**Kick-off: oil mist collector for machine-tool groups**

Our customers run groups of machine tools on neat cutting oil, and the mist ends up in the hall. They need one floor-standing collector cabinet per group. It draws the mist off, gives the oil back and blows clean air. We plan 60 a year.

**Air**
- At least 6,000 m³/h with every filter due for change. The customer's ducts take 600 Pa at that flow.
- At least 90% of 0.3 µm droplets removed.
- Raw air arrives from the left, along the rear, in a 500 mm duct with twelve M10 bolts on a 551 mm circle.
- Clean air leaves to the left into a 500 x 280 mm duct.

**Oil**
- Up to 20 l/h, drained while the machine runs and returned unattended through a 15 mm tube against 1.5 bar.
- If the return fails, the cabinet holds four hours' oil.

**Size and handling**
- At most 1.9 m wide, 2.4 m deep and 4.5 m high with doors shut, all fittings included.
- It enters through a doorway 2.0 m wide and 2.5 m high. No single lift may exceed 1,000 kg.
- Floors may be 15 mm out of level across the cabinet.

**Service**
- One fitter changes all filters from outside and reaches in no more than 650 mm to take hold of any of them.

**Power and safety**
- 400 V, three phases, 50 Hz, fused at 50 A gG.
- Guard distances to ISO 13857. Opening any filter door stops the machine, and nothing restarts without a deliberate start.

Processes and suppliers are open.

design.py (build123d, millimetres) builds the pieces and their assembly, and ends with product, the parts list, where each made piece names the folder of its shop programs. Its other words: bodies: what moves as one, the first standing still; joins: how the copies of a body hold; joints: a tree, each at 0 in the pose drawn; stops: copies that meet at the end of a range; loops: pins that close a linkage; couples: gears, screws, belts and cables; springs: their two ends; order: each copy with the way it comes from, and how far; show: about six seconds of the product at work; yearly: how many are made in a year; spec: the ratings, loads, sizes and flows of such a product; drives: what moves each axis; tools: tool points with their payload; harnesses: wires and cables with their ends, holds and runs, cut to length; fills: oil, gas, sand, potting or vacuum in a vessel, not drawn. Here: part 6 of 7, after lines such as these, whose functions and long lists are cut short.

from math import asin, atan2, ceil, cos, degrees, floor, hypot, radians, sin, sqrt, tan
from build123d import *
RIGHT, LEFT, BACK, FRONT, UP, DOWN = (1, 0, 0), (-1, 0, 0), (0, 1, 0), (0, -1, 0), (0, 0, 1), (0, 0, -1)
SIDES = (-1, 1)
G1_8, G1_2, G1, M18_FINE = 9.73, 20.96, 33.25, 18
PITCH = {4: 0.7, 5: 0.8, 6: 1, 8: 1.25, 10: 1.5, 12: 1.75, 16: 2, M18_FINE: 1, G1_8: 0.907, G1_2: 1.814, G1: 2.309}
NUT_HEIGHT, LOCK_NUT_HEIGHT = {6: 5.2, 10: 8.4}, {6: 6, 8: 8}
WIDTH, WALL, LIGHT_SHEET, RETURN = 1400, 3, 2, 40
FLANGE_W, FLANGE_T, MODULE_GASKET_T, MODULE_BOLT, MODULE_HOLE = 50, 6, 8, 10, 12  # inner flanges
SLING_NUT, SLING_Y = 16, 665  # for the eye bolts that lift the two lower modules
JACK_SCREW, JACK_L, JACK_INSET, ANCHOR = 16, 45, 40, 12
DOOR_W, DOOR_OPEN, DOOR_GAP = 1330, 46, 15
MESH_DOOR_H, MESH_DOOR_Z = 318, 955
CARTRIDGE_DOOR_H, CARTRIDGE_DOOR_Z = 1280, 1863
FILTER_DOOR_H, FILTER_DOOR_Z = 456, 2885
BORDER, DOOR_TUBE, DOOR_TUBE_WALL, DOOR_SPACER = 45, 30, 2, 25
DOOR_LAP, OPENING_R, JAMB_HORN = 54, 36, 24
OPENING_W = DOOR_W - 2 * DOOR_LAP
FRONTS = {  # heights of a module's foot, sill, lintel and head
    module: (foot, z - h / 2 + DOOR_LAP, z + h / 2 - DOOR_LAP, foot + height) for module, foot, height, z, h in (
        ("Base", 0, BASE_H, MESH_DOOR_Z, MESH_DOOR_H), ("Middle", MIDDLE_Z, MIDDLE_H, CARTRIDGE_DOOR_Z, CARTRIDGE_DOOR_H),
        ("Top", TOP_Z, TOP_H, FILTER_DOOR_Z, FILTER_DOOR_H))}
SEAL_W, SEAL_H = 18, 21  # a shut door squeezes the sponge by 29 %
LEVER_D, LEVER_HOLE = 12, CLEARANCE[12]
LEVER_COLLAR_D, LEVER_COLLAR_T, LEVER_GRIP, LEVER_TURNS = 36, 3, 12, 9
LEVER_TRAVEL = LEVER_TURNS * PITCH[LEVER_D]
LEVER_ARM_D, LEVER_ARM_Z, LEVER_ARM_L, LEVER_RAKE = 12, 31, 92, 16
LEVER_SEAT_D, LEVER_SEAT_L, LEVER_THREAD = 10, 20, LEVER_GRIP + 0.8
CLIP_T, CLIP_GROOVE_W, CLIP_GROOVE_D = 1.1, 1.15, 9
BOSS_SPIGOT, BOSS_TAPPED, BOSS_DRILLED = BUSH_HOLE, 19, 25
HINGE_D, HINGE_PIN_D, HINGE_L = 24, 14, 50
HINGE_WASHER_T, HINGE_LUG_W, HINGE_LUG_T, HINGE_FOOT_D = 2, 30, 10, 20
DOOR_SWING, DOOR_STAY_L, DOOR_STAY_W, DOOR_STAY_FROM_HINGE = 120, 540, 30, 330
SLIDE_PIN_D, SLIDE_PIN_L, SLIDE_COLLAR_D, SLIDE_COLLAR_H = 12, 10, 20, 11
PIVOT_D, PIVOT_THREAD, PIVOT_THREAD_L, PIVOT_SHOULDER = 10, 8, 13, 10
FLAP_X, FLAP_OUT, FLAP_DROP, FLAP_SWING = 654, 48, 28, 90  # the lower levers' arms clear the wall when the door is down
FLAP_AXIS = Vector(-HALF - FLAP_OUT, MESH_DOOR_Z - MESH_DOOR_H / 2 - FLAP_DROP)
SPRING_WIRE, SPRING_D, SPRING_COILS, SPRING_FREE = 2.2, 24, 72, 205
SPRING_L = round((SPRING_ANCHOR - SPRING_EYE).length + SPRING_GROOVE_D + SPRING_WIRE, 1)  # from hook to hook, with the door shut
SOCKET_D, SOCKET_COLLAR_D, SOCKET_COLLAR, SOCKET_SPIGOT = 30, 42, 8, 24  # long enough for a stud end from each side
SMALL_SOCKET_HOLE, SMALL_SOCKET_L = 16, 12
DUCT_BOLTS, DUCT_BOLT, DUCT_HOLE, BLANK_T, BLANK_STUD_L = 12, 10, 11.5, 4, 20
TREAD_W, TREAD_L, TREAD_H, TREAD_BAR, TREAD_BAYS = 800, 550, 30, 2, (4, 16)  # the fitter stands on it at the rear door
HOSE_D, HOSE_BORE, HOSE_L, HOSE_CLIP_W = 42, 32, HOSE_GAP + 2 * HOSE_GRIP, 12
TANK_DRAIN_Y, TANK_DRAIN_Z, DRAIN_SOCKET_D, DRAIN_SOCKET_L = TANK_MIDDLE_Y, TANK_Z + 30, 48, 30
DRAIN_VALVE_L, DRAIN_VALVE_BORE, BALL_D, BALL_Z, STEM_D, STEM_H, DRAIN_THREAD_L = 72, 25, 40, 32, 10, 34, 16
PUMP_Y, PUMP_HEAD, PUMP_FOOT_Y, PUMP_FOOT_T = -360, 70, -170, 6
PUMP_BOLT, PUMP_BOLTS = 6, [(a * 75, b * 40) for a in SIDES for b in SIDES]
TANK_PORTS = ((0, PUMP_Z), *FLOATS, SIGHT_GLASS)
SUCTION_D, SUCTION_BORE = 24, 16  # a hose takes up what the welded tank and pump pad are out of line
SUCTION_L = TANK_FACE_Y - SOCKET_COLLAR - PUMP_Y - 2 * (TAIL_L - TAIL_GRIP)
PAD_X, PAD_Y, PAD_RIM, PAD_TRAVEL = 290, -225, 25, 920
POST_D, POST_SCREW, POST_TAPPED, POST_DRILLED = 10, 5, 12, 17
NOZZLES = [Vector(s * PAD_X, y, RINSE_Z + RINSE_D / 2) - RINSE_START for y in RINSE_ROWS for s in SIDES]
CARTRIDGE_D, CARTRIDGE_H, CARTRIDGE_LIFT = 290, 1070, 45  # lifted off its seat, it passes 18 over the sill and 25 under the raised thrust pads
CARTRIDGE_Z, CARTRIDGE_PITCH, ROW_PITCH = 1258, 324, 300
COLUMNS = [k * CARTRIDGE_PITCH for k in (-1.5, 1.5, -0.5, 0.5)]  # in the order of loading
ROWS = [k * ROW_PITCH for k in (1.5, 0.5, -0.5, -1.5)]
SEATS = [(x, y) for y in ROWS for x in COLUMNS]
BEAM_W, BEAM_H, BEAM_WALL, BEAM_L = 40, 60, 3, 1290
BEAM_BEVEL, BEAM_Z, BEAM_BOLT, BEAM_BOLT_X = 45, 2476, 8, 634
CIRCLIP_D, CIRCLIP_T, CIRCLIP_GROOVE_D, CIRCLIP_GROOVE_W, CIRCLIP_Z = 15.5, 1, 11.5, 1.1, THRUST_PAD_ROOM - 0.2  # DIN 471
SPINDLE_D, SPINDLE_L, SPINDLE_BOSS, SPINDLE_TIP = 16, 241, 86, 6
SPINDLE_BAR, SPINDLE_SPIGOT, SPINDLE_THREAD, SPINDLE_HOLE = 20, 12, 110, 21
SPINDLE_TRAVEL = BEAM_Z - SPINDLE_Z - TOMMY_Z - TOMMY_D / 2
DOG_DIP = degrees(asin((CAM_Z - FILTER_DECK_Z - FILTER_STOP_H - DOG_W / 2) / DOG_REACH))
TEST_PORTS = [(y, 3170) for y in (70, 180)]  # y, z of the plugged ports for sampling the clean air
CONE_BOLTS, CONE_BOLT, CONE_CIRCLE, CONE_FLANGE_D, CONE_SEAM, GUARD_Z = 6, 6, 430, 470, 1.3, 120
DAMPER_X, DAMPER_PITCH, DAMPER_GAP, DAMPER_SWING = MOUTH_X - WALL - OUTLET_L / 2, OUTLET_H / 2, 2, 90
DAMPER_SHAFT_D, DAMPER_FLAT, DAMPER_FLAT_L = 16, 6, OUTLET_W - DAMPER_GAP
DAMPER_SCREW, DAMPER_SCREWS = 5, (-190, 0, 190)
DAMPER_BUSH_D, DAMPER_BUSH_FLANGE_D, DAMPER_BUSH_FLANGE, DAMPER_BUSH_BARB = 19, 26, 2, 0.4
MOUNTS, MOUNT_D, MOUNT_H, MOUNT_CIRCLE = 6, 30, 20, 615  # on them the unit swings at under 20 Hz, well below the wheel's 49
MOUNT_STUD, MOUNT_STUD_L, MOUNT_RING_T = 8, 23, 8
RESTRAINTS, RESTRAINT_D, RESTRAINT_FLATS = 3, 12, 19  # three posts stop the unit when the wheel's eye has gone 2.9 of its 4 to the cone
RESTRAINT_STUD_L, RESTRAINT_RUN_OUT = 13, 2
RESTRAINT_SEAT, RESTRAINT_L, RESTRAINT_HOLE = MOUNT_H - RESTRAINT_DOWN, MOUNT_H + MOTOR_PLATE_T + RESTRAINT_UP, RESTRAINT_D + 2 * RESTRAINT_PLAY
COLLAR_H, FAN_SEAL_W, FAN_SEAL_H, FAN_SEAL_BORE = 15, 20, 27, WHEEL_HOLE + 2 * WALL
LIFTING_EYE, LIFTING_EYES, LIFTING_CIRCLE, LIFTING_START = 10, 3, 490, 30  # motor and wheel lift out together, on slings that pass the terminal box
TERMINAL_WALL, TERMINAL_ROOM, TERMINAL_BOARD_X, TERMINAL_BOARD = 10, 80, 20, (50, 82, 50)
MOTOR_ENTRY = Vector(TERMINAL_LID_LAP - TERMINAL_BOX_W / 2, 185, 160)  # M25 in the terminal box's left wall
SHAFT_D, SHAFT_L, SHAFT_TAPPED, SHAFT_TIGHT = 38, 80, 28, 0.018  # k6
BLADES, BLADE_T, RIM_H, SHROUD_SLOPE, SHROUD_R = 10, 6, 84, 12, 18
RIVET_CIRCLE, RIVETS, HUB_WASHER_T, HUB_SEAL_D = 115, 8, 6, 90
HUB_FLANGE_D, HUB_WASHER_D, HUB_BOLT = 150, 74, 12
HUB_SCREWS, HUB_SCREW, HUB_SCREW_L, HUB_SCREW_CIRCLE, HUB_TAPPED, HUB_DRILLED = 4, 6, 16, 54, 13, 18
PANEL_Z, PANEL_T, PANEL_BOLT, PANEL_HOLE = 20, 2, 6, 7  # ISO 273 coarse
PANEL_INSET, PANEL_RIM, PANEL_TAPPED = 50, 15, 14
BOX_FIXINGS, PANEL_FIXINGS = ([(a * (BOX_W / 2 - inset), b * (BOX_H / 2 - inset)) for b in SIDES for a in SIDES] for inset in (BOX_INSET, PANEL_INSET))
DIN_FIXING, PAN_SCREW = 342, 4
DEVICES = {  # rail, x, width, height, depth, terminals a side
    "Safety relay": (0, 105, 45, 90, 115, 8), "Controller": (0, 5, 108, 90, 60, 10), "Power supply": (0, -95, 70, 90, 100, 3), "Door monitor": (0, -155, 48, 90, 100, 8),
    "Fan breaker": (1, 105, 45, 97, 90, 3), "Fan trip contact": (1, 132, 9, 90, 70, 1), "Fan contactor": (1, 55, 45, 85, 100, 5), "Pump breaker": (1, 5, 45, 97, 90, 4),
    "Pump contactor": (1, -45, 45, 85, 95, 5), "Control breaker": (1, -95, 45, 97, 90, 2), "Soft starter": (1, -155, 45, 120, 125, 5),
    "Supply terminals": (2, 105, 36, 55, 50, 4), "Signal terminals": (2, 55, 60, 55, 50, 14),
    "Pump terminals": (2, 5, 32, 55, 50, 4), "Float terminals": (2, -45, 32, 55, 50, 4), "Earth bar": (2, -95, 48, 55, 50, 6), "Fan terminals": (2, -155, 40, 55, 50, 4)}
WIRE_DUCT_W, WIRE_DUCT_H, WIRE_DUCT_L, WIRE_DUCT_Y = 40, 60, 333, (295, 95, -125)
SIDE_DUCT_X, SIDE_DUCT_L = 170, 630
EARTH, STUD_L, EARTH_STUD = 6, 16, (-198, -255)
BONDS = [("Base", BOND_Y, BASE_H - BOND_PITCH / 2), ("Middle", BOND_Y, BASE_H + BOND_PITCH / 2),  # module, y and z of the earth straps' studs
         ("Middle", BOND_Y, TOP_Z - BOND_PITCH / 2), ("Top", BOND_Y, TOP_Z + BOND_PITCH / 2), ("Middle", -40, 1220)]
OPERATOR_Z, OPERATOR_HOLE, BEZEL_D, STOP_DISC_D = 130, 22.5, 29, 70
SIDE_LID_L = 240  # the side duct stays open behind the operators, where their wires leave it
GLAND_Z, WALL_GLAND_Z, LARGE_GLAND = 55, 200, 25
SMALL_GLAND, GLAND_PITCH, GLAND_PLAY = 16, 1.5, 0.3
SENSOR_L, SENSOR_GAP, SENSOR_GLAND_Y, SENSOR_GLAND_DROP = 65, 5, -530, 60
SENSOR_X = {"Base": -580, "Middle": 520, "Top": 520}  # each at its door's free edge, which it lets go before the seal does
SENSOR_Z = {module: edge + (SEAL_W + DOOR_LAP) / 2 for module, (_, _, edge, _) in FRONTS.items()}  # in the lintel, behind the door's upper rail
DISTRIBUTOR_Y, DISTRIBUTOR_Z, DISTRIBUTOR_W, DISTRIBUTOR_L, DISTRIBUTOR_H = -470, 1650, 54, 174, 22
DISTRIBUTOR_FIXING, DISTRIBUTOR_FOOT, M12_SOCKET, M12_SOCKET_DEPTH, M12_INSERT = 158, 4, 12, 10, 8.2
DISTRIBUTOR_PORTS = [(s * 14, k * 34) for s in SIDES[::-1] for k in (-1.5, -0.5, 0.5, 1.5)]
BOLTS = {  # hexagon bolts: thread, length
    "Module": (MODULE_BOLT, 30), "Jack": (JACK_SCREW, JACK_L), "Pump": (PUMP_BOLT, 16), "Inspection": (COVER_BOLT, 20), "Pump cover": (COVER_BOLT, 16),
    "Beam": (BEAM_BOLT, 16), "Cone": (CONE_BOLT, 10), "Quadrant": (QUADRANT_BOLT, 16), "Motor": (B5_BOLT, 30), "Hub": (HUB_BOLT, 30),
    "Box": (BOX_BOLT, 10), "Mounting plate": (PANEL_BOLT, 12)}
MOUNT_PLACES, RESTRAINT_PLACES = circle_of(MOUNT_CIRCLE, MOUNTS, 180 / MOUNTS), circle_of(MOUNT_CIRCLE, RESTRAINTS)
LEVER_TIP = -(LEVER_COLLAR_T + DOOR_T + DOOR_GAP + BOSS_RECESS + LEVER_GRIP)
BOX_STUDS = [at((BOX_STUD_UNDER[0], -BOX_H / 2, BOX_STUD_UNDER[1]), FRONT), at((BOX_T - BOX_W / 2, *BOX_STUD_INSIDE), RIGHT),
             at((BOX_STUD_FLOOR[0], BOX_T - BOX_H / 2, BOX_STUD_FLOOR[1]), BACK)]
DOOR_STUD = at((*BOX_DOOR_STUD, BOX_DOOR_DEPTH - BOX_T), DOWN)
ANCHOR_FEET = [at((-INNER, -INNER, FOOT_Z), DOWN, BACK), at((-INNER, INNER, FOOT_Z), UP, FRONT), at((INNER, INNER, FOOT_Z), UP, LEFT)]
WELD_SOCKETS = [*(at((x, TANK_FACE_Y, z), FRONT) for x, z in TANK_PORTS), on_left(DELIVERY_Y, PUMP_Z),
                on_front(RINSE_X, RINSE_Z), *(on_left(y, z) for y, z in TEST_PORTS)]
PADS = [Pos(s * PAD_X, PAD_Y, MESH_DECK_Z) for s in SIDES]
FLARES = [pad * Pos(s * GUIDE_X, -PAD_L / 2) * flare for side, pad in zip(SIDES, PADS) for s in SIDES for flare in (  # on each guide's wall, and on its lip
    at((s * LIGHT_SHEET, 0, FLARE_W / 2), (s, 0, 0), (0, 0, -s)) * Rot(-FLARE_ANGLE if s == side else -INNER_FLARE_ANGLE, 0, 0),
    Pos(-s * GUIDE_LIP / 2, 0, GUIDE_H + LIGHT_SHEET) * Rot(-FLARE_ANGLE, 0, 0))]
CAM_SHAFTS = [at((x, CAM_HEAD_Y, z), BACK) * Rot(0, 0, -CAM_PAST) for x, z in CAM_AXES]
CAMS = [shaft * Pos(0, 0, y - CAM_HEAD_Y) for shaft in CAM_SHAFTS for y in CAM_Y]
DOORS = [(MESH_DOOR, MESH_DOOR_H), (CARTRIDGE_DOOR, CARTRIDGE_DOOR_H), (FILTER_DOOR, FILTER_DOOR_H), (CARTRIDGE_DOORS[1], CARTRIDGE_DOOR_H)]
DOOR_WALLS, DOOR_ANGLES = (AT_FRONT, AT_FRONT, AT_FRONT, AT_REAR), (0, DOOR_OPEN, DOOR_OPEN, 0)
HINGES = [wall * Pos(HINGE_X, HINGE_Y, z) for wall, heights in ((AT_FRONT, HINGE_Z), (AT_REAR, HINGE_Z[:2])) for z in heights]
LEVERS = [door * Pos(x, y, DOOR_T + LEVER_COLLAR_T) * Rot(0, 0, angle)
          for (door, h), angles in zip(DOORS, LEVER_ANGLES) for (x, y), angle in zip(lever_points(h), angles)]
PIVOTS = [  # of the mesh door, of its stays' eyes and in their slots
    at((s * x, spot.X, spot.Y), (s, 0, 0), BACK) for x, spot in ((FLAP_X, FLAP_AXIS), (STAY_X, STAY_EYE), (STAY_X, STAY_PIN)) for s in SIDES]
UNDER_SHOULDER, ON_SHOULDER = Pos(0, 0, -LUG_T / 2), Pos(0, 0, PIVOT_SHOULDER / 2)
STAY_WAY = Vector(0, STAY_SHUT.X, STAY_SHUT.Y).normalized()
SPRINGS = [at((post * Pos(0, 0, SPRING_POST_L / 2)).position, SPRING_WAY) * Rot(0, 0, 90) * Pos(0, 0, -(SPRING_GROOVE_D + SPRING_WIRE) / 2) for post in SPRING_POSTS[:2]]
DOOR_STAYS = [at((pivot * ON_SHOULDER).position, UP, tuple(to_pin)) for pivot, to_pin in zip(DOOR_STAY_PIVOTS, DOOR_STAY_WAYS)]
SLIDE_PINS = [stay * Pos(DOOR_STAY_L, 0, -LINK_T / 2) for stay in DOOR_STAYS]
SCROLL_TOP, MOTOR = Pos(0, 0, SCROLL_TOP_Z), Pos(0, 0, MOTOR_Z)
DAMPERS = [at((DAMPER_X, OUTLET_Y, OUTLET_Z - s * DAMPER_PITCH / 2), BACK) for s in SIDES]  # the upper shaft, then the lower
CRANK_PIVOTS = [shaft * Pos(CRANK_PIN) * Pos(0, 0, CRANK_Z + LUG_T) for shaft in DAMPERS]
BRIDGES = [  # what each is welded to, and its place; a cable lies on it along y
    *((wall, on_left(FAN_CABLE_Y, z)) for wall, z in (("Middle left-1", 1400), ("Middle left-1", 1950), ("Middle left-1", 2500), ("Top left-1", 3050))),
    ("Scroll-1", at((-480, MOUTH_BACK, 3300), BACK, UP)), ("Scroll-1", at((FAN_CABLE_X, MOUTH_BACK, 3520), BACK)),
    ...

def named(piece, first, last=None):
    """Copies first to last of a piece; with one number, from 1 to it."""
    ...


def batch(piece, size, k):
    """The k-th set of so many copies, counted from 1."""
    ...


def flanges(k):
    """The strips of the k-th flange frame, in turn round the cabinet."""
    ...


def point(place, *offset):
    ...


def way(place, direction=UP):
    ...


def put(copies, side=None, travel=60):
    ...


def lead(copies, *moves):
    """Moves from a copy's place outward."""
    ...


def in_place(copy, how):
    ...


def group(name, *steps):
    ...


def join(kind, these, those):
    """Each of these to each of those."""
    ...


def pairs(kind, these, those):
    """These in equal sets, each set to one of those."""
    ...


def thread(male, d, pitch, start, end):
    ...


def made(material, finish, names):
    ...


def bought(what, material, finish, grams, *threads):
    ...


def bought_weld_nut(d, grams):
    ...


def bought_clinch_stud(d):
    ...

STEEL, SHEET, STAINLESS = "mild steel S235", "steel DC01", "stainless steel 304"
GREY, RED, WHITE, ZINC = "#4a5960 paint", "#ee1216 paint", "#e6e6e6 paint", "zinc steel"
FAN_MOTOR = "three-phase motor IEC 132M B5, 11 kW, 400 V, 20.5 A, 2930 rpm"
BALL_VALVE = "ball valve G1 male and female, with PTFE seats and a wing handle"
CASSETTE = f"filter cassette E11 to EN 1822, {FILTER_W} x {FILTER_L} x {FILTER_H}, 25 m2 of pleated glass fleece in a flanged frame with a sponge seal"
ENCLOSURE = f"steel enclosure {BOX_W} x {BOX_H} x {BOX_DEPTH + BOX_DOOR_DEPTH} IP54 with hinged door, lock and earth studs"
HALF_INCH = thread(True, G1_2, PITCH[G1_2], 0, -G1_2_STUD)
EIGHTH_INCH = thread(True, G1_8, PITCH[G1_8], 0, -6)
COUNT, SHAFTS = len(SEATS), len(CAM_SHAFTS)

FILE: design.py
pieces = {
    **made(STEEL, GREY, "Floor plate, Foot plate, Anchor foot, Base front, Base jamb, Base lintel, Base rear, Base left, Base right, "
           "Middle sill, Middle jamb, Middle lintel, Middle left, Middle right, Top sill, Top jamb, Top lintel, Top rear, Top left, Top right, "
           "Side flange, End flange, Guide pin, Wall angle, Deck rib, Cross rib, Sump floor, Downpipe, Gutter pipe, Drain stub, "
           "Tank trough, Tank front, Tank rear, Tank drain pipe, Pump stand, Pump pad, "
           "Rinse pipe, Rinse pipe cap, Pipe hanger, Inlet baffle, Mesh deck, Pad guide, Guide flare, Pad stop, Flap lug, Stay post, Spring post, Stay bracket, "
           "Inspection cover, Inspection frame, Pump cover, Pump cover bar, Manifold, Duct flange, Blanking plate, Neck floor, Neck roof, Neck cheek, "
           "Cartridge plate, Beam ledge, Clamp beam, Filter deck, Filter stop, Filter rail, Clamp plate, Cam post, Cam bracket, "
           "Roof, Roof rib, Scroll, Scroll cover, Sling boss, Mount ring, Guard collar, Mouth cheek, Outlet grille, Lower outlet, Upper outlet, Outlet flange, Quadrant boss, "
           "Left gusset, Right gusset, Rear gusset, Cone flange, Inlet guard, Motor plate, Lever boss, Hinge lug, Box rail, Gauge bracket, Distributor pad, Cable bridge"),
    **made(SHEET, GREY, "Inlet cone, Cartridge seat"),
    **made("structural steel S355", GREY, "Backplate, Fan blade, Shroud"),
    **made("structural steel S355", ZINC, "Clamp spindle, Tommy bar, Stop dog, Door stay, Slide pin"),
    **made("steel C45", "blackened steel", "Fan hub"),
    **made("steel C45", ZINC, "Cam shaft"),
    **made(STEEL, RED, "Door rail, Door top rail, Rail cap, Door spacer, Mesh door stile, Cartridge door stile, Filter door stile, Lever bush, Flap ear, Stay lug"),
    **made(SHEET, RED, "Mesh door liner, Mesh door skin, Cartridge door liner, Cartridge door skin, Filter door liner, Filter door skin"),
    **made(STEEL, ZINC, "Delivery tube, Flap stay, Module spacer, Hub washer, Cartridge grip, Damper shaft, Damper lever, Damper crank, Damper link, Pressure bar"),
    **made("free-cutting steel 11SMnPb30", ZINC, "Thrust pad, Cam, Cam head, Restraint post, Lever screw"),
    **made(STAINLESS, "stainless steel", "Pad grid, Pad top grid, Pad frame, Pad post, Pad handle, Tag plate"),
    **made(SHEET, ZINC, "Bottom cap, Cap lip, Top cap"),
    **made("galvanised steel DX51D", ZINC, "Inner cage, Outer cage, Mounting plate, Damper blade, Filter coupler"),
    **made("felt", "#f0f0ee felt", "Fine filter felt, Coarse filter felt, Filter sleeve"),  # needled glass fibre; the sleeve is polyester
    **made("cast polyurethane", "#d8c9a0 plastic", "Bottom potting, Top potting"),
    **made("foam", "black rubber", "Module gasket, Cartridge seal"),  # closed-cell NBR sponge
    **made("rubber NBR", "black rubber", "Inspection gasket, Duct gasket"),
    "Motor case": bought(FAN_MOTOR, "aluminium A380", "#39444a paint", 54000, thread(False, LARGE_GLAND, GLAND_PITCH, MOTOR_ENTRY, MOTOR_ENTRY + (TERMINAL_WALL, 0, 0))),
    "Motor shaft": bought(FAN_MOTOR, "steel C45", "steel", 20000, thread(False, HUB_BOLT, PITCH[HUB_BOLT], -SHAFT_L, SHAFT_TAPPED - SHAFT_L)),
    "Shaft key": bought("parallel key DIN 6885 A 10 x 8 x 70", "steel C45", "steel", 43),
    **{name: bought("wide wedge lock washer DIN 25201 M12", "steel C45", ZINC, 9) for name in ("Hub lock washer", "Motor washer")},
    "Hub seal": bought("radial shaft seal 70 x 90 x 7 FKM with a PTFE lip for dry running", "rubber FKM", "black rubber", 35),
    "Rubber mount": bought(f"rubber-metal mount {MOUNT_D} x {MOUNT_H} with two studs M{MOUNT_STUD} x {MOUNT_STUD_L}, 55 Shore A, 180 N/mm", "rubber NBR", "black rubber", 45,
                           *(thread(True, MOUNT_STUD, PITCH[MOUNT_STUD], z, z + s * MOUNT_STUD_L) for s, z in zip(SIDES, (0, MOUNT_H)))),
    "Fan seal": bought(f"self-adhesive soft NBR sponge profile {FAN_SEAL_W} x {FAN_SEAL_H}, joined to a ring of {FAN_SEAL_BORE}", "foam", "black rubber", 100),
    "Damper bush": bought(f"clip-in flanged bush {DAMPER_SHAFT_D} x {DAMPER_BUSH_D} for sheet {WALL}", "PA6", "black plastic", 1),
    "Return pump": bought("gear pump unit 10 l/min with relief valve 3 bar and motor IEC 63, 400 V, 180 W", "aluminium A380", GREY, 7500,
                          thread(False, G1_2, PITCH[G1_2], (0, 0, 0), (0, -15, 0)),
                          thread(False, G1_2, PITCH[G1_2], (-PUMP_HEAD / 2, -PUMP_HEAD / 2, 0), (15 - PUMP_HEAD / 2, -PUMP_HEAD / 2, 0))),
    "Check valve": bought("check valve G1/2 with cutting ring for tube 15", STEEL, ZINC, 240, HALF_INCH),
    "Tube fitting": bought("cutting-ring fitting G1/2 for tube 15, bored through", STEEL, ZINC, 90, HALF_INCH),
    "Delivery union": bought("straight cutting-ring union ISO 8434-1 15L", STEEL, ZINC, 130),
    "Suction strainer": bought("suction strainer G1/2, gauze 250 um, 20 l/min", STAINLESS, "stainless steel", 110, HALF_INCH),
    "Sight glass": bought("oil sight glass G1/2 with sealing ring", "PA6", "clear", 10, HALF_INCH),
    "Rinse coupling": bought("self-closing coupling nipple G1/2, black zinc-nickel plated", STEEL, "blackened steel", 90, HALF_INCH),
    "Rinse nozzle": bought("full-cone spray nozzle G1/8, 130 degrees, 2 l/min at 3 bar", STAINLESS, "stainless steel", 15, EIGHTH_INCH),
    "Float switch": bought("side-mounted float switch G1/2, 24 V 1 A", STAINLESS, "stainless steel", 130, HALF_INCH),
    "Drain valve": bought(BALL_VALVE, "brass CW617N", "nickel", 340, thread(True, G1, PITCH[G1], 0, -DRAIN_THREAD_L),
                          thread(False, G1, PITCH[G1], DRAIN_VALVE_L, DRAIN_VALVE_L - DRAIN_THREAD_L - WALL)),
    "Drain valve ball": bought(BALL_VALVE, "brass CW617N", "chrome", 140),
    "Drain plug": bought("screw plug DIN 910 G1 with sealing ring", STEEL, ZINC, 200, thread(True, G1, PITCH[G1], 0, -DRAIN_THREAD_L)),
    "Test plug": bought("screw plug G1/2 with sealing ring", STEEL, ZINC, 65, HALF_INCH),
    "Drain hose": bought(f"oil hose NBR {HOSE_BORE} x 5, {HOSE_L} long", "rubber NBR", "black rubber", 165),
    "Hose clip": bought("worm-drive hose clip 32-50", STAINLESS, "stainless steel", 25),
    "Suction hose": bought(f"oil suction hose NBR {SUCTION_BORE} x 4, {SUCTION_L} long", "rubber NBR", "black rubber", 45),
    "Suction clip": bought("worm-drive hose clip 16-27", STAINLESS, "stainless steel", 20),
    "Hose tail": bought(f"hose tail G1/2 for hose {SUCTION_BORE}, with sealing ring", STEEL, ZINC, 75, HALF_INCH),
    "Mesh filter": bought("knitted wire mesh filter 557 x 847 x 100, wire 0.28, 145 kg/m3", STAINLESS, "stainless steel", 6800),
    "Tread": bought(f"serrated steel grating DIN 24537 {TREAD_W} x {TREAD_L}, bearing bars {TREAD_H} x {TREAD_BAR}", STEEL, GREY, 8200),
    "Final filter frame": bought(CASSETTE, "aluminium 6063", WHITE, 4500),
    "Final filter": bought(CASSETTE, "felt", "white", 3500),
    "Final filter seal": bought(CASSETTE, "foam", "black rubber", 40),
    **{f"{door} door seal": bought(f"self-adhesive NBR sponge profile {SEAL_W} x {SEAL_H}, joined to a frame {OPENING_W} x {h - 2 * DOOR_LAP}", "foam", "#6e7072 rubber", grams)
       for door, h, grams in (("Mesh", MESH_DOOR_H, 300), ("Cartridge", CARTRIDGE_DOOR_H, 500), ("Filter", FILTER_DOOR_H, 330))},
    "Control box": bought(ENCLOSURE, SHEET, "light grey paint", 9700, *(thread(True, EARTH, PITCH[EARTH], point(place), point(place, 0, 0, STUD_L)) for place in BOX_STUDS),
                          *(thread(False, PANEL_BOLT, PITCH[PANEL_BOLT], (x, y, PANEL_Z), (x, y, PANEL_Z - PANEL_TAPPED)) for x, y in PANEL_FIXINGS)),
    "Control box door": bought(ENCLOSURE, SHEET, "light grey paint", 4800, thread(True, EARTH, PITCH[EARTH], point(DOOR_STUD), point(DOOR_STUD, 0, 0, STUD_L))),
    "DIN rail": bought("top-hat rail EN 60715 35 x 7.5", SHEET, ZINC, 120),
    **{name: bought(what, "PA6 V0", "light grey plastic", grams) for name, what, grams in (
        ("Fan breaker", "motor protection breaker 400 V 20-25 A class 20, twin clamps for 2.5 to 10 mm2", 340),
        ("Fan trip contact", "side-mounted trip contact 1 NO for a motor protection breaker, twin clamps for 0.5 to 2.5 mm2", 40), ("Fan contactor", "contactor 400 V 25 A AC-3, coil 24 V DC, 1 NC mirror contact", 580),
        ("Pump breaker", "motor protection breaker 400 V 0.63-1 A with trip contact", 330), ("Pump contactor", "contactor 400 V 7 A AC-3, coil 24 V DC, 1 NC mirror contact", 290),
        ("Control breaker", "transformer protection breaker 2-pole 400 V 1.1-1.6 A", 330), ("Power supply", "rail power supply 400 V to 24 V DC 2.5 A", 450),
        ("Supply terminals", "terminal blocks 10 mm2, 3 and earth", 90), ("Fan terminals", "terminal blocks 6 mm2, 3 and earth", 80),
        ("Pump terminals", "terminal blocks 2.5 mm2, 3 and earth", 45), ("Float terminals", "terminal blocks 2.5 mm2, 4", 40), ("Earth bar", "earth terminal bar, 12 clamps of 16 mm2", 110),
        ("Soft starter", "thyristor soft starter for heavy starts with bypass relay 400 V 45 A, control 24 V DC, with a run contact", 700),
        ("Safety relay", "two-channel safety relay 24 V DC 2 W, 4 NO, monitored manual reset", 260), ("Controller", "logic module 24 V DC 3 W, 8 inputs, 4 relay outputs", 280),
        ("Door monitor", "safety input expander 24 V DC 2 W for four two-channel sensors, 2 NO", 200), ("Signal terminals", "terminal blocks 1.5 mm2, 14", 90))},
    **{name + part: bought(what, "PA6 V0", finish, grams) for name, what, colour, grams in (
        ("Main switch", "lockable main switch 3-pole 400 V 63 A, 22 mm fixing", "red", 110), ("Emergency stop", "emergency stop button 22 mm, 2 NC", "red", 35),
        ("Stop button", "push button 22 mm, 1 NC", "black", 15), ("Start button", "push button 22 mm, 1 NO", "green", 15), ("Reset button", "push button 22 mm, 1 NO", "blue", 15),
        ("Run lamp", "LED lamp 22 mm white 24 V 0.4 W", "white", 12), ("Trip lamp", "LED lamp 22 mm amber 24 V 0.4 W", "orange", 12))
       for part, finish in (("", f"{colour} plastic"), (" block", "black plastic"))},
    **{name: bought(f"{what} {WIRE_DUCT_W} x {WIRE_DUCT_H}, {length} long", "PVC", "grey plastic", grams) for name, what, length, grams in (
        ("Wire duct", "self-adhesive slotted wiring duct", WIRE_DUCT_L, 90), ("Side wire duct", "self-adhesive slotted wiring duct", SIDE_DUCT_L, 190),
        ("Wire duct lid", "snap-on lid for wiring duct", WIRE_DUCT_L, 35), ("Side duct lid", "snap-on lid for wiring duct", SIDE_LID_L, 25))},
    "Yellow disc": bought(f"self-adhesive yellow backing disc {STOP_DISC_D} for a 22 mm operator", "PVC", "yellow plastic", 2),
    **{name: bought("cable gland M25 for 11 to 17", "PA6", "grey plastic", 22, thread(True, LARGE_GLAND, GLAND_PITCH, 0, -10)) for name in ("Supply gland", "Power gland")},
    "Pump gland": bought("cable gland M16 for 5 to 10", "PA6", "grey plastic", 8, thread(True, SMALL_GLAND, GLAND_PITCH, 0, -9)),
    "Float gland": bought("cable gland M16 for 3 to 7", "PA6", "grey plastic", 8, thread(True, SMALL_GLAND, GLAND_PITCH, 0, -9)),
    "Sensor gland": bought("cable gland M16 for 3 to 7, with O-ring", "PA6", "grey plastic", 8, thread(True, SMALL_GLAND, GLAND_PITCH, 0, -9)),
    "Signal gland": bought("cable gland M16 for 5 to 10", "PA6", "grey plastic", 8, thread(True, SMALL_GLAND, GLAND_PITCH, 0, -9)),
    "Door sensor": bought("fail-safe inductive sensor M18 x 1, 1 to 8 mm, 24 V DC 0.7 W, two outputs, with cable", STAINLESS, "stainless steel", 70,
                          thread(True, M18_FINE, PITCH[M18_FINE], 2, 20 - SENSOR_L)),
    "Sensor nut": bought("sealing lock nut M18 x 1", STAINLESS, "stainless steel", 8, thread(False, M18_FINE, PITCH[M18_FINE], 0, 4)),
    "Distributor": bought("passive sensor distributor IP67, 8 sockets M12 with two signals each, with cable 14x0.5", "PA6-GF30", "black plastic", 220,
                          *(thread(False, M12_SOCKET, 1, (x, y, DISTRIBUTOR_H), (x, y, DISTRIBUTOR_H - M12_SOCKET_DEPTH)) for x, y in DISTRIBUTOR_PORTS)),
    "Socket cap": bought("screw cap for a socket M12 x 1", "PA6", "black plastic", 2, thread(True, M12_SOCKET, 1, 0, -8)),
    "Large gland nut": bought("gland lock nut M25", "PA6", "grey plastic", 3, thread(False, LARGE_GLAND, GLAND_PITCH, 0, 6)),
    "Small gland nut": bought("gland lock nut M16", "PA6", "grey plastic", 1.5, thread(False, SMALL_GLAND, GLAND_PITCH, 0, 5)),
    "Pressure gauge": bought("differential pressure gauge 100, 0 to 2500 Pa, with adjustable limit contact 24 V 0.5 A", "aluminium A380", "light grey paint", 500),
    "Pressure tap": bought("push-in fitting G1/8 for hose 6", "brass C360", "nickel", 15, EIGHTH_INCH),
    "Flange weld nut": bought_weld_nut(MODULE_BOLT, 10),
    "Spindle weld nut": bought_weld_nut(SPINDLE_D, 29),
    "Sling weld nut": bought_weld_nut(SLING_NUT, 29),
    "Bonding stud": bought_clinch_stud(EARTH),
    "Earth stud": bought_clinch_stud(EARTH),
    "Blank stud": bought(f"weld stud ISO 13918 M{DUCT_BOLT}x{BLANK_STUD_L}", STEEL, "steel", 11, thread(True, DUCT_BOLT, PITCH[DUCT_BOLT], -2, -BLANK_STUD_L)),
    "Cam pin": bought("spring pin ISO 8752 5x24", "spring steel", "blackened steel", 2),
    "Circlip": {**bought(f"circlip DIN 471 {SPINDLE_SPIGOT} x {CIRCLIP_T}", "spring steel", "blackened steel", 0.5), "flexible": True},
    "Lever arm": bought(f"tension lever {LEVER_ARM_L} with thrust collar and blind bore {LEVER_SEAT_D} H7", STEEL, "#6b6f72 paint", 205),
    "Hinge pin": bought(f"pin half of a weld-on lift-off hinge {2 * HINGE_L}, pin {HINGE_PIN_D}, with bronze ring", STEEL, GREY, 160),
    "Hinge socket": bought(f"socket half of a weld-on lift-off hinge {2 * HINGE_L}, pin {HINGE_PIN_D}", STEEL, RED, 135),
    "Pivot washer": bought(f"sintered bronze thrust washer {PIVOT_D} x {HINGE_FOOT_D} x {HINGE_WASHER_T}", "phosphor bronze", "bronze", 4),
    "Flap spring": bought(f"extension spring with hooks {SPRING_WIRE} x {SPRING_D} x {SPRING_FREE}, free length {SPRING_FREE}, {SPRING_COILS} coils, 0.32 N/mm", "spring steel", ZINC, 150),
    "Weld socket": bought("weld-in socket G1/2 with collar", STEEL, GREY, 130, thread(False, G1_2, PITCH[G1_2], SOCKET_COLLAR, -SOCKET_SPIGOT)),
    "Small socket": bought("weld-in half socket G1/8", STEEL, GREY, 11, thread(False, G1_8, PITCH[G1_8], SMALL_SOCKET_L, 0)),
    "Drain socket": bought("weld-in socket G1", STEEL, GREY, 220, thread(False, G1, PITCH[G1], DRAIN_SOCKET_L, 0)),
    "Restraint washer": bought(f"large washer ISO 7093 M{MOUNT_STUD}", STEEL, ZINC, 6),
    "Cone washer": bought(f"extra large washer ISO 7094 M{CONE_BOLT}", STEEL, ZINC, 5),
    **{f"{name} lock washer": bought(f"toothed lock washer DIN 6798 A M{d}", "spring steel", ZINC, 0.4) for name, d in (("Earth", EARTH), ("Pump", PUMP_BOLT))},
    **{f"{name} nut": bought(f"all-metal lock nut ISO 7042 M{d}", "bolt steel 23MnB4", ZINC, grams, thread(False, d, PITCH[d], 0, LOCK_NUT_HEIGHT[d]))
       for name, d, grams in (("Pivot", PIVOT_THREAD, 5), ("Mount", MOUNT_STUD, 5), ("Restraint", MOUNT_STUD, 5))},
    "Pivot screw": bought("shoulder screw ISO 7379 10 x 10, M8", STAINLESS, "stainless steel", 21, thread(True, PIVOT_THREAD, PITCH[PIVOT_THREAD], 0, -PIVOT_THREAD_L)),
    "Lifting eye": bought("eye bolt DIN 580 M10", STEEL, ZINC, 110, thread(True, LIFTING_EYE, PITCH[LIFTING_EYE], 0, -17)),
    "Pad screw": {"bought": f"ISO7380 M{POST_SCREW}x10", "material": STAINLESS, "finish": "stainless steel"},
    "Damper screw": {"bought": f"ISO7380 M{DAMPER_SCREW}x10"},
    "Hub screw": {"bought": f"ISO4762 M{HUB_SCREW}x{HUB_SCREW_L}"},
    **{f"{name} bolt": {"bought": f"ISO4017 M{d}x{length}"} for name, (d, length) in BOLTS.items()},
    **{f"{name} washer": {"bought": f"ISO7089 M{BOLTS[name][0]}"} for name in ("Module", "Inspection", "Pump cover", "Beam", "Quadrant")},
    **{f"{name} nut": {"bought": f"ISO4032 M{d}"} for name, d in (("Blank", DUCT_BOLT), ("Earth", EARTH))},
    **{name: {"bought": size} for name, size in {
        "Jack nut": f"ISO4035 M{JACK_SCREW}", "Spindle stop nut": f"ISO4035 M{SPINDLE_D}", "Rail nut": f"CLINCH M{PAN_SCREW}",
        "Hub rivet": "RIVET 8x18", "Lever clip": f"DIN6799 {CLIP_GROOVE_D}", "Mount washer": f"ISO7089 M{MOUNT_STUD}",
        "Rail screw": f"ISO7045 M{PAN_SCREW}x8", "Gauge screw": f"ISO7045 M{PAN_SCREW}x8", "Distributor screw": f"ISO7045 M{PAN_SCREW}x12"}.items()},
}
pieces["Lever screw"]["threads"] = [thread(True, LEVER_D, PITCH[LEVER_D], LEVER_TIP, LEVER_TIP + LEVER_THREAD)]
pieces["Lever boss"]["threads"] = [thread(False, LEVER_D, PITCH[LEVER_D], 0, -BOSS_TAPPED)]
pieces["Clamp spindle"]["threads"] = [thread(True, SPINDLE_D, PITCH[SPINDLE_D], SPINDLE_L, SPINDLE_L - SPINDLE_THREAD)]
pieces["Restraint post"]["threads"] = [thread(True, MOUNT_STUD, PITCH[MOUNT_STUD], z + s * RESTRAINT_STUD_L, z + s * RESTRAINT_RUN_OUT) for s, z in zip(SIDES, (0, RESTRAINT_L))]
pieces["Mount ring"]["threads"] = [thread(False, MOUNT_STUD, PITCH[MOUNT_STUD], point(place, 0, 0, MOUNT_RING_T), point(place)) for place in MOUNT_PLACES + RESTRAINT_PLACES]
for module, (_, _, edge, top) in FRONTS.items():
    pieces[f"{module} lintel"]["threads"] = [thread(False, M18_FINE, PITCH[M18_FINE], *((SENSOR_X[module], SENSOR_Z[module] - (edge + top) / 2, z) for z in (WALL, 0)))]

WIRE_DUCTS, DUCT_LIDS = [*named("Wire duct", 3), "Side wire duct-1"], [*named("Wire duct lid", 3), "Side duct lid-1"]
SILLS = {"Base": "Base front-1", "Middle": "Middle sill-1", "Top": "Top sill-1"}
DECKS = {"Base": ["Floor plate-1", "Sump floor-1", "Mesh deck-1"], "Middle": ["Cartridge plate-1"], "Top": ["Filter deck-1"]}
REARS = {"Base": ["Base rear-1"], "Middle": ["Middle sill-2", "Middle lintel-2"], "Top": ["Top rear-1"]}
MIDDLE_BEARINGS, SIDE_BEARINGS = ["Clamp plate-1", *named("Cam post", 2)], named("Cam bracket", 6)
FEET = [*named("Anchor foot", len(ANCHOR_FEET)), "Foot plate-1"]
DOOR_FRAMES = [*(([SILLS[module], f"{module} lintel-1"], named(f"{module} jamb", 2)) for module in FRONTS), (REARS["Middle"], named("Middle jamb", 3, 4))]
joins = []
for k, (module, (bands, posts)) in enumerate(zip(FRONTS, DOOR_FRAMES), 1):
    sides, rear = [f"{module} right-1", f"{module} left-1"], REARS[module]
    joins += join("weld", sides, rear + bands) + pairs("weld", posts, sides[::-1]) + join("weld", DECKS[module], [*sides, rear[0], bands[0]])
    joins += pairs("weld", batch("Side flange", 2, k) + batch("End flange", 2, k), [*sides, rear[-1], bands[module != "Top"]])
    joins += join("weld", batch("Side flange", 2, k), batch("End flange", 2, k))
for k, (bands, posts) in enumerate(DOOR_FRAMES, 1):
    joins += join("weld", posts, bands) + pairs("weld", batch("Lever boss", 4, k), bands)
joins += [
    *pairs("weld", named("Middle jamb", 3, 4), ["Middle right-1", "Middle left-1"]),
    *join("weld", "Roof-1", ["Top left-1", "Top right-1", "Top rear-1", "Top lintel-1"]),
    *join("weld", ["Tank front-1", "Tank rear-1", "Pump stand-1", *FEET], "Floor plate-1"),
    *join("weld", "Pump pad-1", "Pump stand-1"),
    *pairs("weld", FEET, ["Base left-1", "Base right-1"]),
    *pairs("weld", FEET, ["Base front-1", "Base rear-1", "Base rear-1", "Base front-1"]),
    *pairs("weld", named("Sling weld nut", 8), named("Side flange", 4)),
    *pairs("weld", named("Guide pin", 4), named("End flange", 4)),
    *pairs("glue", named("Module gasket", 8), flanges(1) + flanges(2)),
    *join("weld", ["Tank front-1", "Tank rear-1"], "Tank trough-1"),
    *join("weld", ["Tank front-1", "Tank rear-1", "Tank trough-1", "Downpipe-1", "Gutter pipe-1"], "Sump floor-1"),
    *pairs("weld", named("Weld socket", len(WELD_SOCKETS)), ["Tank front-1"] * len(TANK_PORTS) + ["Base left-1", "Base front-1"] + ["Top left-1"] * len(TEST_PORTS)),
    *pairs("weld", named("Small socket", 8), ["Base left-1", "Middle left-1", "Middle left-1", "Top left-1"] + ["Rinse pipe-1"] * len(NOZZLES)),
    *join("weld", "Tank drain pipe-1", ["Tank trough-1", "Drain socket-1"]),
    *join("weld", "Drain socket-1", "Base left-1"),
    *join("weld", ["Downpipe-1", "Gutter pipe-1", "Inlet baffle-1", "Pad stop-1", *named("Pad guide", 4), *named("Pipe hanger", 2)], "Mesh deck-1"),
    *pairs("weld", named("Stay post", 2), ["Pad guide-1", "Pad guide-4"]),
    *pairs("weld", named("Guide flare", len(FLARES)), named("Pad guide", 4)),
    *pairs("weld", named("Spring post", 4), named("Stay lug", 2) + named("Stay post", 2)),
    *pairs("weld", named("Stay bracket", 3), [bands[1] for bands, _ in DOOR_FRAMES[1:]]),
    *pairs("weld", named("Slide pin", 3), named("Door stay", 3)),
    *join("weld", "Rinse pipe-1", ["Weld socket-6", "Rinse pipe cap-1", *named("Pipe hanger", 2)]),
    *join("weld", ["Inspection frame-1", *named("Flap lug", 2)], "Base front-1"),
    *pairs("weld", named("Pump cover bar", 4), ["Base front-1", "Base rear-1"]),
    *join("weld", ["Neck floor-1", "Neck roof-1", *named("Neck cheek", 2)], ["Base rear-1", "Manifold-1"]),
    *join("weld", ["Neck floor-1", "Neck roof-1", "Tread-1"], named("Neck cheek", 2)),
    *join("weld", named("Duct flange", 2), "Manifold-1"),
    *join("weld", named("Blank stud", DUCT_BOLTS), "Blanking plate-1"),
    *join("glue", "Tag plate-1", "Base front-1"),
    *join("press", "Suction hose-1", named("Hose tail", 2)),

    *join("clamp", named("Suction clip", 2), "Suction hose-1"),
    *join("crimp", ["Tube fitting-1", "Check valve-1", "Delivery union-1"], "Delivery tube-1"),  # a nut draws a cutting ring into the tube
    *join("clamp", named("Hose clip", 2), "Drain hose-1"),
    *join("press", "Drain hose-1", ["Downpipe-1", "Drain stub-1"]),
    *pairs("weld", named("Pad frame", 4), named("Pad grid", 2)),
    *pairs("weld", named("Pad post", 8), named("Pad grid", 2)),
    *pairs("weld", named("Pad handle", 2), ["Pad frame-1", "Pad frame-3"]),
    *pairs("weld", named("Wall angle", 4), ["Middle right-1", "Middle left-1"]),
    *join("weld", [*named("Deck rib", 3), "Drain stub-1", *named("Cartridge seat", COUNT)], "Cartridge plate-1"),
    *pairs("weld", named("Beam ledge", 2), ["Middle left-1", "Middle right-1"]),
    *pairs("weld", named("Flange weld nut", 32), flanges(1) + flanges(3)),
    *pairs("rests", named("Cartridge seal", COUNT), named("Cartridge seat", COUNT)),  # and the spindles press them down
    *join("rests", named("Final filter seal", 4), "Filter deck-1"),  # and the cams press them down
    *pairs("weld", named("Spindle weld nut", COUNT), named("Clamp beam", 4)),
    *pairs("weld", named("Tommy bar", COUNT), named("Clamp spindle", COUNT)),
    *pairs("weld", named("Cartridge grip", 2 * COUNT), named("Top cap", COUNT)),
    *pairs("glue", named("Cartridge seal", COUNT), named("Bottom cap", COUNT)),
    *pairs("weld", named("Cap lip", COUNT), named("Bottom cap", COUNT)),
    *pairs("glue", named("Cap lip", COUNT), named("Bottom potting", COUNT)),
    *(j for end in ("Bottom", "Top") for piece in (f"{end} cap", "Inner cage", "Fine filter felt", "Coarse filter felt", "Outer cage", "Filter sleeve")
      for j in pairs("glue", named(piece, COUNT), named(f"{end} potting", COUNT))),
    *join("weld", [*named("Box rail", 2), "Gauge bracket-1", "Distributor pad-1"], "Middle left-1"),
    *pairs("weld", named("Cable bridge", len(BRIDGES)), [wall for wall, _ in BRIDGES]),
    *pairs("press", named("Bonding stud", len(BONDS)), [f"{module} left-1" for module, _, _ in BONDS]),
    *([f"{name}-1", f"DIN rail-{row + 1}", "snap"] for name, (row, *_) in DEVICES.items()),
    *join("glue", WIRE_DUCTS, "Mounting plate-1"),
    *join("glue", named("Yellow disc", 2), "Control box-1"),
    *pairs("snap", DUCT_LIDS, WIRE_DUCTS),
    *join("press", ["Earth stud-1", *named("Rail nut", 6)], "Mounting plate-1"),
    *join("weld", ["Deck rib-4", "Filter stop-1", *named("Cross rib", 2), *named("Filter rail", 4), *MIDDLE_BEARINGS, *SIDE_BEARINGS], "Filter deck-1"),
    *join("weld", named("Cross rib", 2), "Deck rib-4"),
    *pairs("weld", named("Cross rib", 2), ["Top left-1", "Top right-1"]),
    *pairs("weld", SIDE_BEARINGS, ["Filter rail-1", "Filter rail-4"]),
    *join("weld", MIDDLE_BEARINGS, named("Filter rail", 2, 3)),
    *pairs("rests", 2 * named("Filter coupler", 2), named("Final filter frame", 4)),
    *([*batch("Pad frame", 2, k), "weld"] for k in (1, 2)),
    *pairs("press", named("Cam pin", len(CAMS)), named("Cam shaft", SHAFTS)),
    *pairs("press", named("Cam pin", len(CAMS) + 1, len(CAMS) + 2 * SHAFTS), 2 * named("Cam shaft", SHAFTS)),
    *join("weld", ["Scroll-1", "Mouth cheek-1", "Outlet grille-1"], ["Roof-1", "Scroll cover-1"]),
    *join("weld", "Scroll-1", ["Mouth cheek-1", "Outlet grille-1"]),
    *join("weld", "Mouth cheek-1", "Outlet grille-1"),
    *join("weld", ["Left gusset-1", "Right gusset-1", "Rear gusset-1"], ["Roof-1", "Scroll-1"]),
    *join("weld", ["Lower outlet-1", "Upper outlet-1"], ["Outlet grille-1", "Outlet flange-1"]),
    *join("weld", ["Lower outlet-1", "Quadrant boss-1"], "Upper outlet-1"),
    *pairs("snap", named("Damper bush", 4), ["Upper outlet-1", "Lower outlet-1"]),
    *pairs("weld", ["Damper lever-1", "Damper crank-1"], named("Damper shaft", 2)),
    *join("weld", named("Roof rib", 2), ["Roof-1", "Top left-1", "Top right-1"]),
    *join("weld", ["Mount ring-1", "Guard collar-1", *named("Sling boss", 3)], "Scroll cover-1"),
    *join("glue", "Fan seal-1", "Scroll cover-1"),
    *join("glue", "Hub bolt-1", "Motor shaft-1"),  # thread locker, as the wheel hangs on this bolt
    *join("glue", named("Hub screw", HUB_SCREWS), "Fan hub-1"),  # thread locker
    *join("press", "Fan hub-1", "Motor shaft-1"),
    *join("glue", named("Restraint post", RESTRAINTS), "Mount ring-1"),  # thread locker
    *pairs("glue", named("Damper screw", 6), named("Damper shaft", 2)),  # thread locker
    *join("weld", ["Inlet guard-1", "Cone flange-1"], "Inlet cone-1"),
    *join("weld", named("Fan blade", BLADES), ["Backplate-1", "Shroud-1"]),
    *join("press", "Hub seal-1", "Motor plate-1"),
    *pairs("press", named("Lever arm", len(LEVERS)), named("Lever screw", len(LEVERS))),
    *pairs("weld", named("Hinge lug", len(HINGES)), [posts[0] for _, posts in DOOR_FRAMES[1:]]),
    *pairs("weld", named("Hinge pin", len(HINGES)), named("Hinge lug", len(HINGES))),
    *pairs("weld", named("Hinge socket", len(HINGES)), ["Cartridge door stile-1", "Filter door stile-1", "Cartridge door stile-3"]),
    *join("weld", named("Flap ear", 2), "Door rail-1"),
    *join("weld", named("Stay lug", 2), "Mesh door liner-1"),
]

# Fan
WHEEL = ["Fan hub-1", "Backplate-1", "Shroud-1", *named("Fan blade", BLADES), *named("Hub rivet", RIVETS), *named("Hub screw", HUB_SCREWS)]
bodies = {"cabinet": [], "fan wheel": ["Motor shaft-1", "Shaft key-1", "Hub washer-1", "Hub lock washer-1", "Hub bolt-1", *WHEEL]}
joints = [{"name": "fan", "type": "hinge", "on": "cabinet", "moves": "fan wheel", "at": point(MOTOR), "axis": UP}]
stops = []

# Doors and their captive lever screws, which are drawn back to let a door swing
UNSCREWED = 360 * LEVER_TURNS
FLAP_FREED = {f"lever {n}.turn": UNSCREWED for n in range(1, 5)}
DOOR_SETS = {  # the name of a door's own pieces, which set of them it has, and its first and last spacer
    "mesh door": ("Mesh door", 1, (1, 1)), "cartridge door": ("Cartridge door", 1, (2, 4)), "filter door": ("Filter door", 1, (5, 5)), "rear door": ("Cartridge door", 2, (6, 8))}
door_groups, couples = {}, []
for k, ((name, (title, own, spacers)), (door, h), angle, (bands, _)) in enumerate(zip(DOOR_SETS.items(), DOORS, DOOR_ANGLES, DOOR_FRAMES), 1):
    out, spacers, flap, shut = way(door), named("Door spacer", *spacers), name == "mesh door", angle == 0
    rails = named("Door rail", 2) if flap else [f"Door rail-{k + 1}", f"Door top rail-{k - 1}"]
    caps, bushes, stiles, levers = batch("Rail cap", 4, k), batch("Lever bush", 4, k), batch(f"{title} stile", 2, own), range(4 * k - 3, 4 * k + 1)
    liner, skin, seal = (f"{title} {piece}-{own}" for piece in ("liner", "skin", "seal"))
    fittings = ([put(named("Flap ear", 2), DOWN), put(named("Stay lug", 2), BACK), put("Spring post-1", LEFT, 20), put("Spring post-2", RIGHT, 20)] if flap else
                [put(batch("Hinge socket", 2, k - 1), way(door, LEFT))])
    steps = [put(rails), put(stiles, out), put(spacers, out), put(skin, out), put(liner, way(door, DOWN)), put(bushes, out),
             put(caps[::2], way(door, LEFT)), put(caps[1::2], way(door, RIGHT)), *fittings]
    bodies[name] = [copy for step in steps for copy in step["put"]]
    joins += join("weld", [*stiles, liner, skin], rails) + join("weld", [*spacers, liner, skin], stiles) + join("glue", seal, bands)
    joins += pairs("weld", caps, rails) + pairs("weld", bushes, rails)  # the bushes are ground flush under the levers' collars
    joins += join("weld", spacers, [skin, liner])  # not in full seams: the skin is stitched on from inside, and the liner arc spot welded through
    for n in levers:
        lever, body = LEVERS[n - 1], f"lever {n}"
        bodies[body] = [f"Lever screw-{n}", f"Lever arm-{n}", f"Lever clip-{n}"]
        steps += [group(body, put(f"Lever screw-{n}"), put(f"Lever arm-{n}", out, 30)), put(f"@{body}", out, 80), put(f"Lever clip-{n}", way(lever, LEFT), 20)]
        joints.append({"name": body, "type": "turn-slide", "on": name, "moves": body, "at": point(lever), "axis": out,
                       "range": {"slide": [0, LEVER_TRAVEL], "turn": [0, UNSCREWED]} if shut else [0, LEVER_TRAVEL]})
        if shut:
            couples.append({"follows": f"{body}.slide", "drive": f"{body}.turn", "ratio": PITCH[LEVER_D] / 360, "between": [f"Lever boss-{n}", f"Lever screw-{n}"]})
    freed = {f"lever {n}.turn": UNSCREWED for n in levers} if shut else {f"lever {n}.slide": LEVER_TRAVEL for n in levers}
    if flap:
        motion = {"at": [0, FLAP_AXIS.X, FLAP_AXIS.Y], "axis": RIGHT, "range": [0, FLAP_SWING], "holds_by": "hand"}
        open_stop, hung = ["Flap stay-1", "Pivot screw-5"], put(f"@{name}", FRONT, 100)  # its screws are turned in only once it hangs on its pivots
    else:
        hinge = {"at": [*point(HINGES[2 * k - 3])[:2], door.position.Z], "axis": DOWN}
        motion = {**hinge, "range": [-angle, DOOR_SWING - angle]}
        open_stop, hung = [rails[1], f"Slide pin-{k - 1}"], put(f"@{name}", UP, 40)
        if shut:  # it is hung open, like the others, and swung to
            hung["turn"] = {**hinge, "angle": DOOR_OPEN}
    door_groups[name] = [group(name, *steps), hung]
    joints.insert(-4, {"name": name, "type": "hinge", "on": "cabinet", "moves": name, **motion, "after": freed})
    stops += [{"joint": name, "at": end, "between": between} for end, between in zip(motion["range"], ([bushes[-1], f"Lever boss-{levers[-1]}"], open_stop))]


# The mesh door's pivots; stays and springs are fitted from above, while the base is open
def pivot_parts(n):
    return [*batch("Pivot washer", 2, n), f"Pivot screw-{n}", f"Pivot nut-{n}"]


loops, springs, flap_pivots = [], [], []
for k, s in enumerate(SIDES, 1):
    name, outward, up_and_out = f"flap stay {k}", (s, 0, 0), ((0, 0, 30), (0, 100, 0), (0, 0, 300))
    inner, outer, screw, locknut = pivot_parts(k)
    flap_pivots += [put(inner, DOWN), put(outer, outward), put(screw, outward), lead(locknut, (-s * 15, 0, 0), (0, -60, 0))]
    inner, outer, screws, locknuts = zip(pivot_parts(k + 2), pivot_parts(k + 4))
    flap_pivots += [*(lead(copies, (s * 30, 0, 0), *up_and_out) for copies in (inner, f"Flap stay-{k}", outer, screws)),
                    lead(locknuts, (-s * 15, 0, 0), (0, 0, 100), *up_and_out[1:]), lead(f"Flap spring-{k}", (s * 30, 0, 0), *up_and_out[1:])]
    springs.append({"copy": f"Flap spring-{k}", "from": ["mesh door", point(SPRINGS[k - 1])], "to": ["cabinet", point(SPRINGS[k - 1], 0, 0, SPRING_L)]})
    bodies["mesh door"] += pivot_parts(k + 2)
    bodies[name] = [f"Flap stay-{k}"]
    joints.append({"name": name, "type": "hinge", "on": "mesh door", "moves": name, "at": point(PIVOTS[k + 1] * ON_SHOULDER), "axis": RIGHT})
    loops.append({"between": [name, "cabinet"], "type": "slot", "at": point(PIVOTS[k + 3] * ON_SHOULDER), "axis": RIGHT, "along": list(STAY_WAY)})

# The overhead stays: the pin is dropped into the slot, and the eye slid under its bracket
for k, (title, (door, _), angle, stay, pin) in enumerate(zip(list(DOOR_SETS)[1:], DOORS[1:], DOOR_ANGLES[1:], DOOR_STAYS, SLIDE_PINS), 1):
    name, (inner, outer, screw, locknut) = f"{title} stay", pivot_parts(len(PIVOTS + CRANK_PIVOTS) + k)
    bodies[name] = [f"Door stay-{k}", f"Slide pin-{k}"]
    joints.append({"name": name, "type": "hinge", "on": "cabinet", "moves": name, "at": point(stay), "axis": UP})
    loops.append({"between": [title, name], "type": "slot", "at": point(pin, 0, 0, -SLIDE_COLLAR_H - DOOR_TUBE_WALL), "axis": UP, "along": way(door, RIGHT)})
    steps = [group(name, put(f"Door stay-{k}"), put(f"Slide pin-{k}", DOWN)), put(inner, DOWN), lead(f"@{name}", way(door, (80, 0, 0)), (0, 0, 40)),
             put(outer, DOWN), put(screw, DOWN, 30), put(locknut, UP)]
    door_groups[title] = door_groups[title] + steps if angle else steps + door_groups[title]  # the rear one goes first, and its pin is lifted into the slot

# Mesh pads slide out over the open mesh door
pad_groups = []
for k, pad in enumerate(PADS, 1):
    name, frames = f"mesh pad {k}", batch("Pad frame", 2, k)
    steps = [put(f"Pad grid-{k}"), put(batch("Pad post", 4, k), UP), put(frames[0], UP), put(frames[1], BACK), put(f"Pad handle-{k}", FRONT),
             put(f"Mesh filter-{k}", UP, 120), put(f"Pad top grid-{k}", UP), put(batch("Pad screw", 4, k), UP)]
    bodies[name] = [copy for step in steps for copy in step["put"]]
    joints.append({"name": name, "type": "slide", "on": "cabinet", "moves": name, "at": point(pad), "axis": FRONT, "range": [0, PAD_TRAVEL],
                   "comes_out": True, "after": {**FLAP_FREED, "mesh door": FLAP_SWING}})
    stops.append({"joint": name, "at": 0, "between": [frames[1], "Pad stop-1"]})
    pad_groups += [group(name, *steps), put(f"@{name}", FRONT, 1000)]


# Cartridges and their clamp spindles; a cartridge goes in through the nearer door, lifted over the sill, under the raised spindles of its column
def clamp_parts(k):
    return [f"{piece}-{k}" for piece in ("Thrust pad", "Circlip", "Clamp spindle", "Tommy bar", "Spindle stop nut")] + [f"Spindle stop nut-{COUNT + k}"]


spindle_groups, cartridge_groups = {y: [] for y in ROWS}, []
SPINDLE_TURNS = 360 * SPINDLE_TRAVEL / PITCH[SPINDLE_D]
for k, (x, y) in enumerate(SEATS, 1):
    name, (pad, circlip, spindle, bar, *nuts) = f"clamp {k}", clamp_parts(k)
    bodies[name] = [spindle, bar, pad, circlip, *nuts]
    joints.append({"name": name, "type": "screw", "on": "cabinet", "moves": name, "at": [x, y, BEAM_Z + BEAM_H], "axis": UP, "pitch": PITCH[SPINDLE_D], "range": [0, SPINDLE_TURNS]})
    stops += [{"joint": name, "at": 0, "between": [nuts[0], f"Spindle weld nut-{k}"]}, {"joint": name, "at": SPINDLE_TURNS, "between": [bar, f"Clamp beam-{ROWS.index(y) + 1}"]}]
    spindle_groups[y] += [group(name, put(spindle), put(bar, RIGHT, 160), put(pad, DOWN), put(circlip, DOWN)), put(f"@{name}", DOWN, 120), *(put(copy, UP) for copy in nuts)]
    cartridge_groups.append(
        group(f"cartridge {k}", put(f"Inner cage-{k}"), *(in_place(f"{layer} filter felt-{k}", "wound") for layer in ("Fine", "Coarse")),
              *(put(f"{layer}-{k}", UP, CARTRIDGE_H) for layer in ("Outer cage", "Filter sleeve")),
              group(f"bottom cap {k}", put(f"Bottom cap-{k}"), put(f"Cap lip-{k}", UP), in_place(f"Bottom potting-{k}", "poured")), put(f"@bottom cap {k}", DOWN),
              group(f"top cap {k}", put(f"Top cap-{k}"), put(batch("Cartridge grip", 2, k), UP), in_place(f"Top potting-{k}", "poured")),  # potted upside down
              put(f"@top cap {k}", UP), put(f"Cartridge seal-{k}", DOWN)))
for side in SIDES:
    for columns, past_jamb in ((COLUMNS[:1], [(30, 0, 0)]), (COLUMNS[1:2], [(-30, 0, 0)]), (COLUMNS[2:], [])):  # each column from the middle to the door
        loaded = [SEATS.index((x, y)) + 1 for y in sorted(ROWS, key=abs) for x in columns if side * y > 0]
        cartridge_groups.append({**lead([f"@cartridge {k}" for k in loaded], (0, 0, CARTRIDGE_LIFT), *past_jamb, (0, side * 3 * ROW_PITCH, 0)),
                                 "aside": {copy: [0, 0, SPINDLE_TRAVEL] for k in loaded for copy in clamp_parts(k)}})
beam_groups = [step for k, y in enumerate(ROWS, 1) for step in (
    group(f"beam {k}", put(f"Clamp beam-{k}"), put(batch("Spindle weld nut", 4, k), UP), *spindle_groups[y]), put(f"@beam {k}", UP, 250))]

# Cam shafts press the final filters down; the stop dog swings from one side of the stop bar to the other
CAM_SWING = round(180 + 2 * DOG_DIP, 1)
for k, shaft in enumerate(CAM_SHAFTS, 1):
    name = f"cam shaft {k}"
    bodies[name] = [f"Cam shaft-{k}", f"Cam head-{k}", f"Stop dog-{k}", f"Cam pin-{len(CAMS) + k}", f"Cam pin-{len(CAMS) + SHAFTS + k}", *batch("Cam", 4, k), *batch("Cam pin", 4, k)]
    joints.append({"name": name, "type": "hinge", "on": "cabinet", "moves": name, "at": point(shaft), "axis": BACK, "range": [0, CAM_SWING]})
    stops += [{"joint": name, "at": end, "between": [f"Stop dog-{k}", "Filter stop-1"]} for end in (0, CAM_SWING)]


# Final filters: the cassettes slide in as coupled pairs
def cassette(k):
    return [f"Final filter{part}-{k}" for part in (" frame", "", " seal")]


filter_groups = [step for k in (1, 2) for step in (
    group(f"filter pair {k}", put(cassette(k)), put(cassette(k + 2), FRONT), put(f"Filter coupler-{k}", UP)),
    lead(f"@filter pair {k}", (0, -1320, 0)))]

# Damper: the lever turns the upper blade, and the link the lower one; both shafts go in together
for k, (name, drive) in enumerate((("damper", "Damper lever-1"), ("lower damper", "Damper crank-1")), 1):
    bodies[name] = [f"Damper shaft-{k}", f"Damper blade-{k}", drive, *batch("Damper screw", len(DAMPER_SCREWS), k), *pivot_parts(len(PIVOTS) + k)]
    setting = {"range": [0, DAMPER_SWING], "holds_by": ["Quadrant washer-1", drive]} if k == 1 else {}
    joints.append({"name": name, "type": "hinge", "on": "cabinet", "moves": name, "at": point(DAMPERS[k - 1]), "axis": BACK, **setting})
bodies["damper link"] = ["Damper link-1"]
joints.append({"name": "damper link", "type": "hinge", "on": "damper", "moves": "damper link", "at": point(CRANK_PIVOTS[0] * ON_SHOULDER), "axis": BACK})
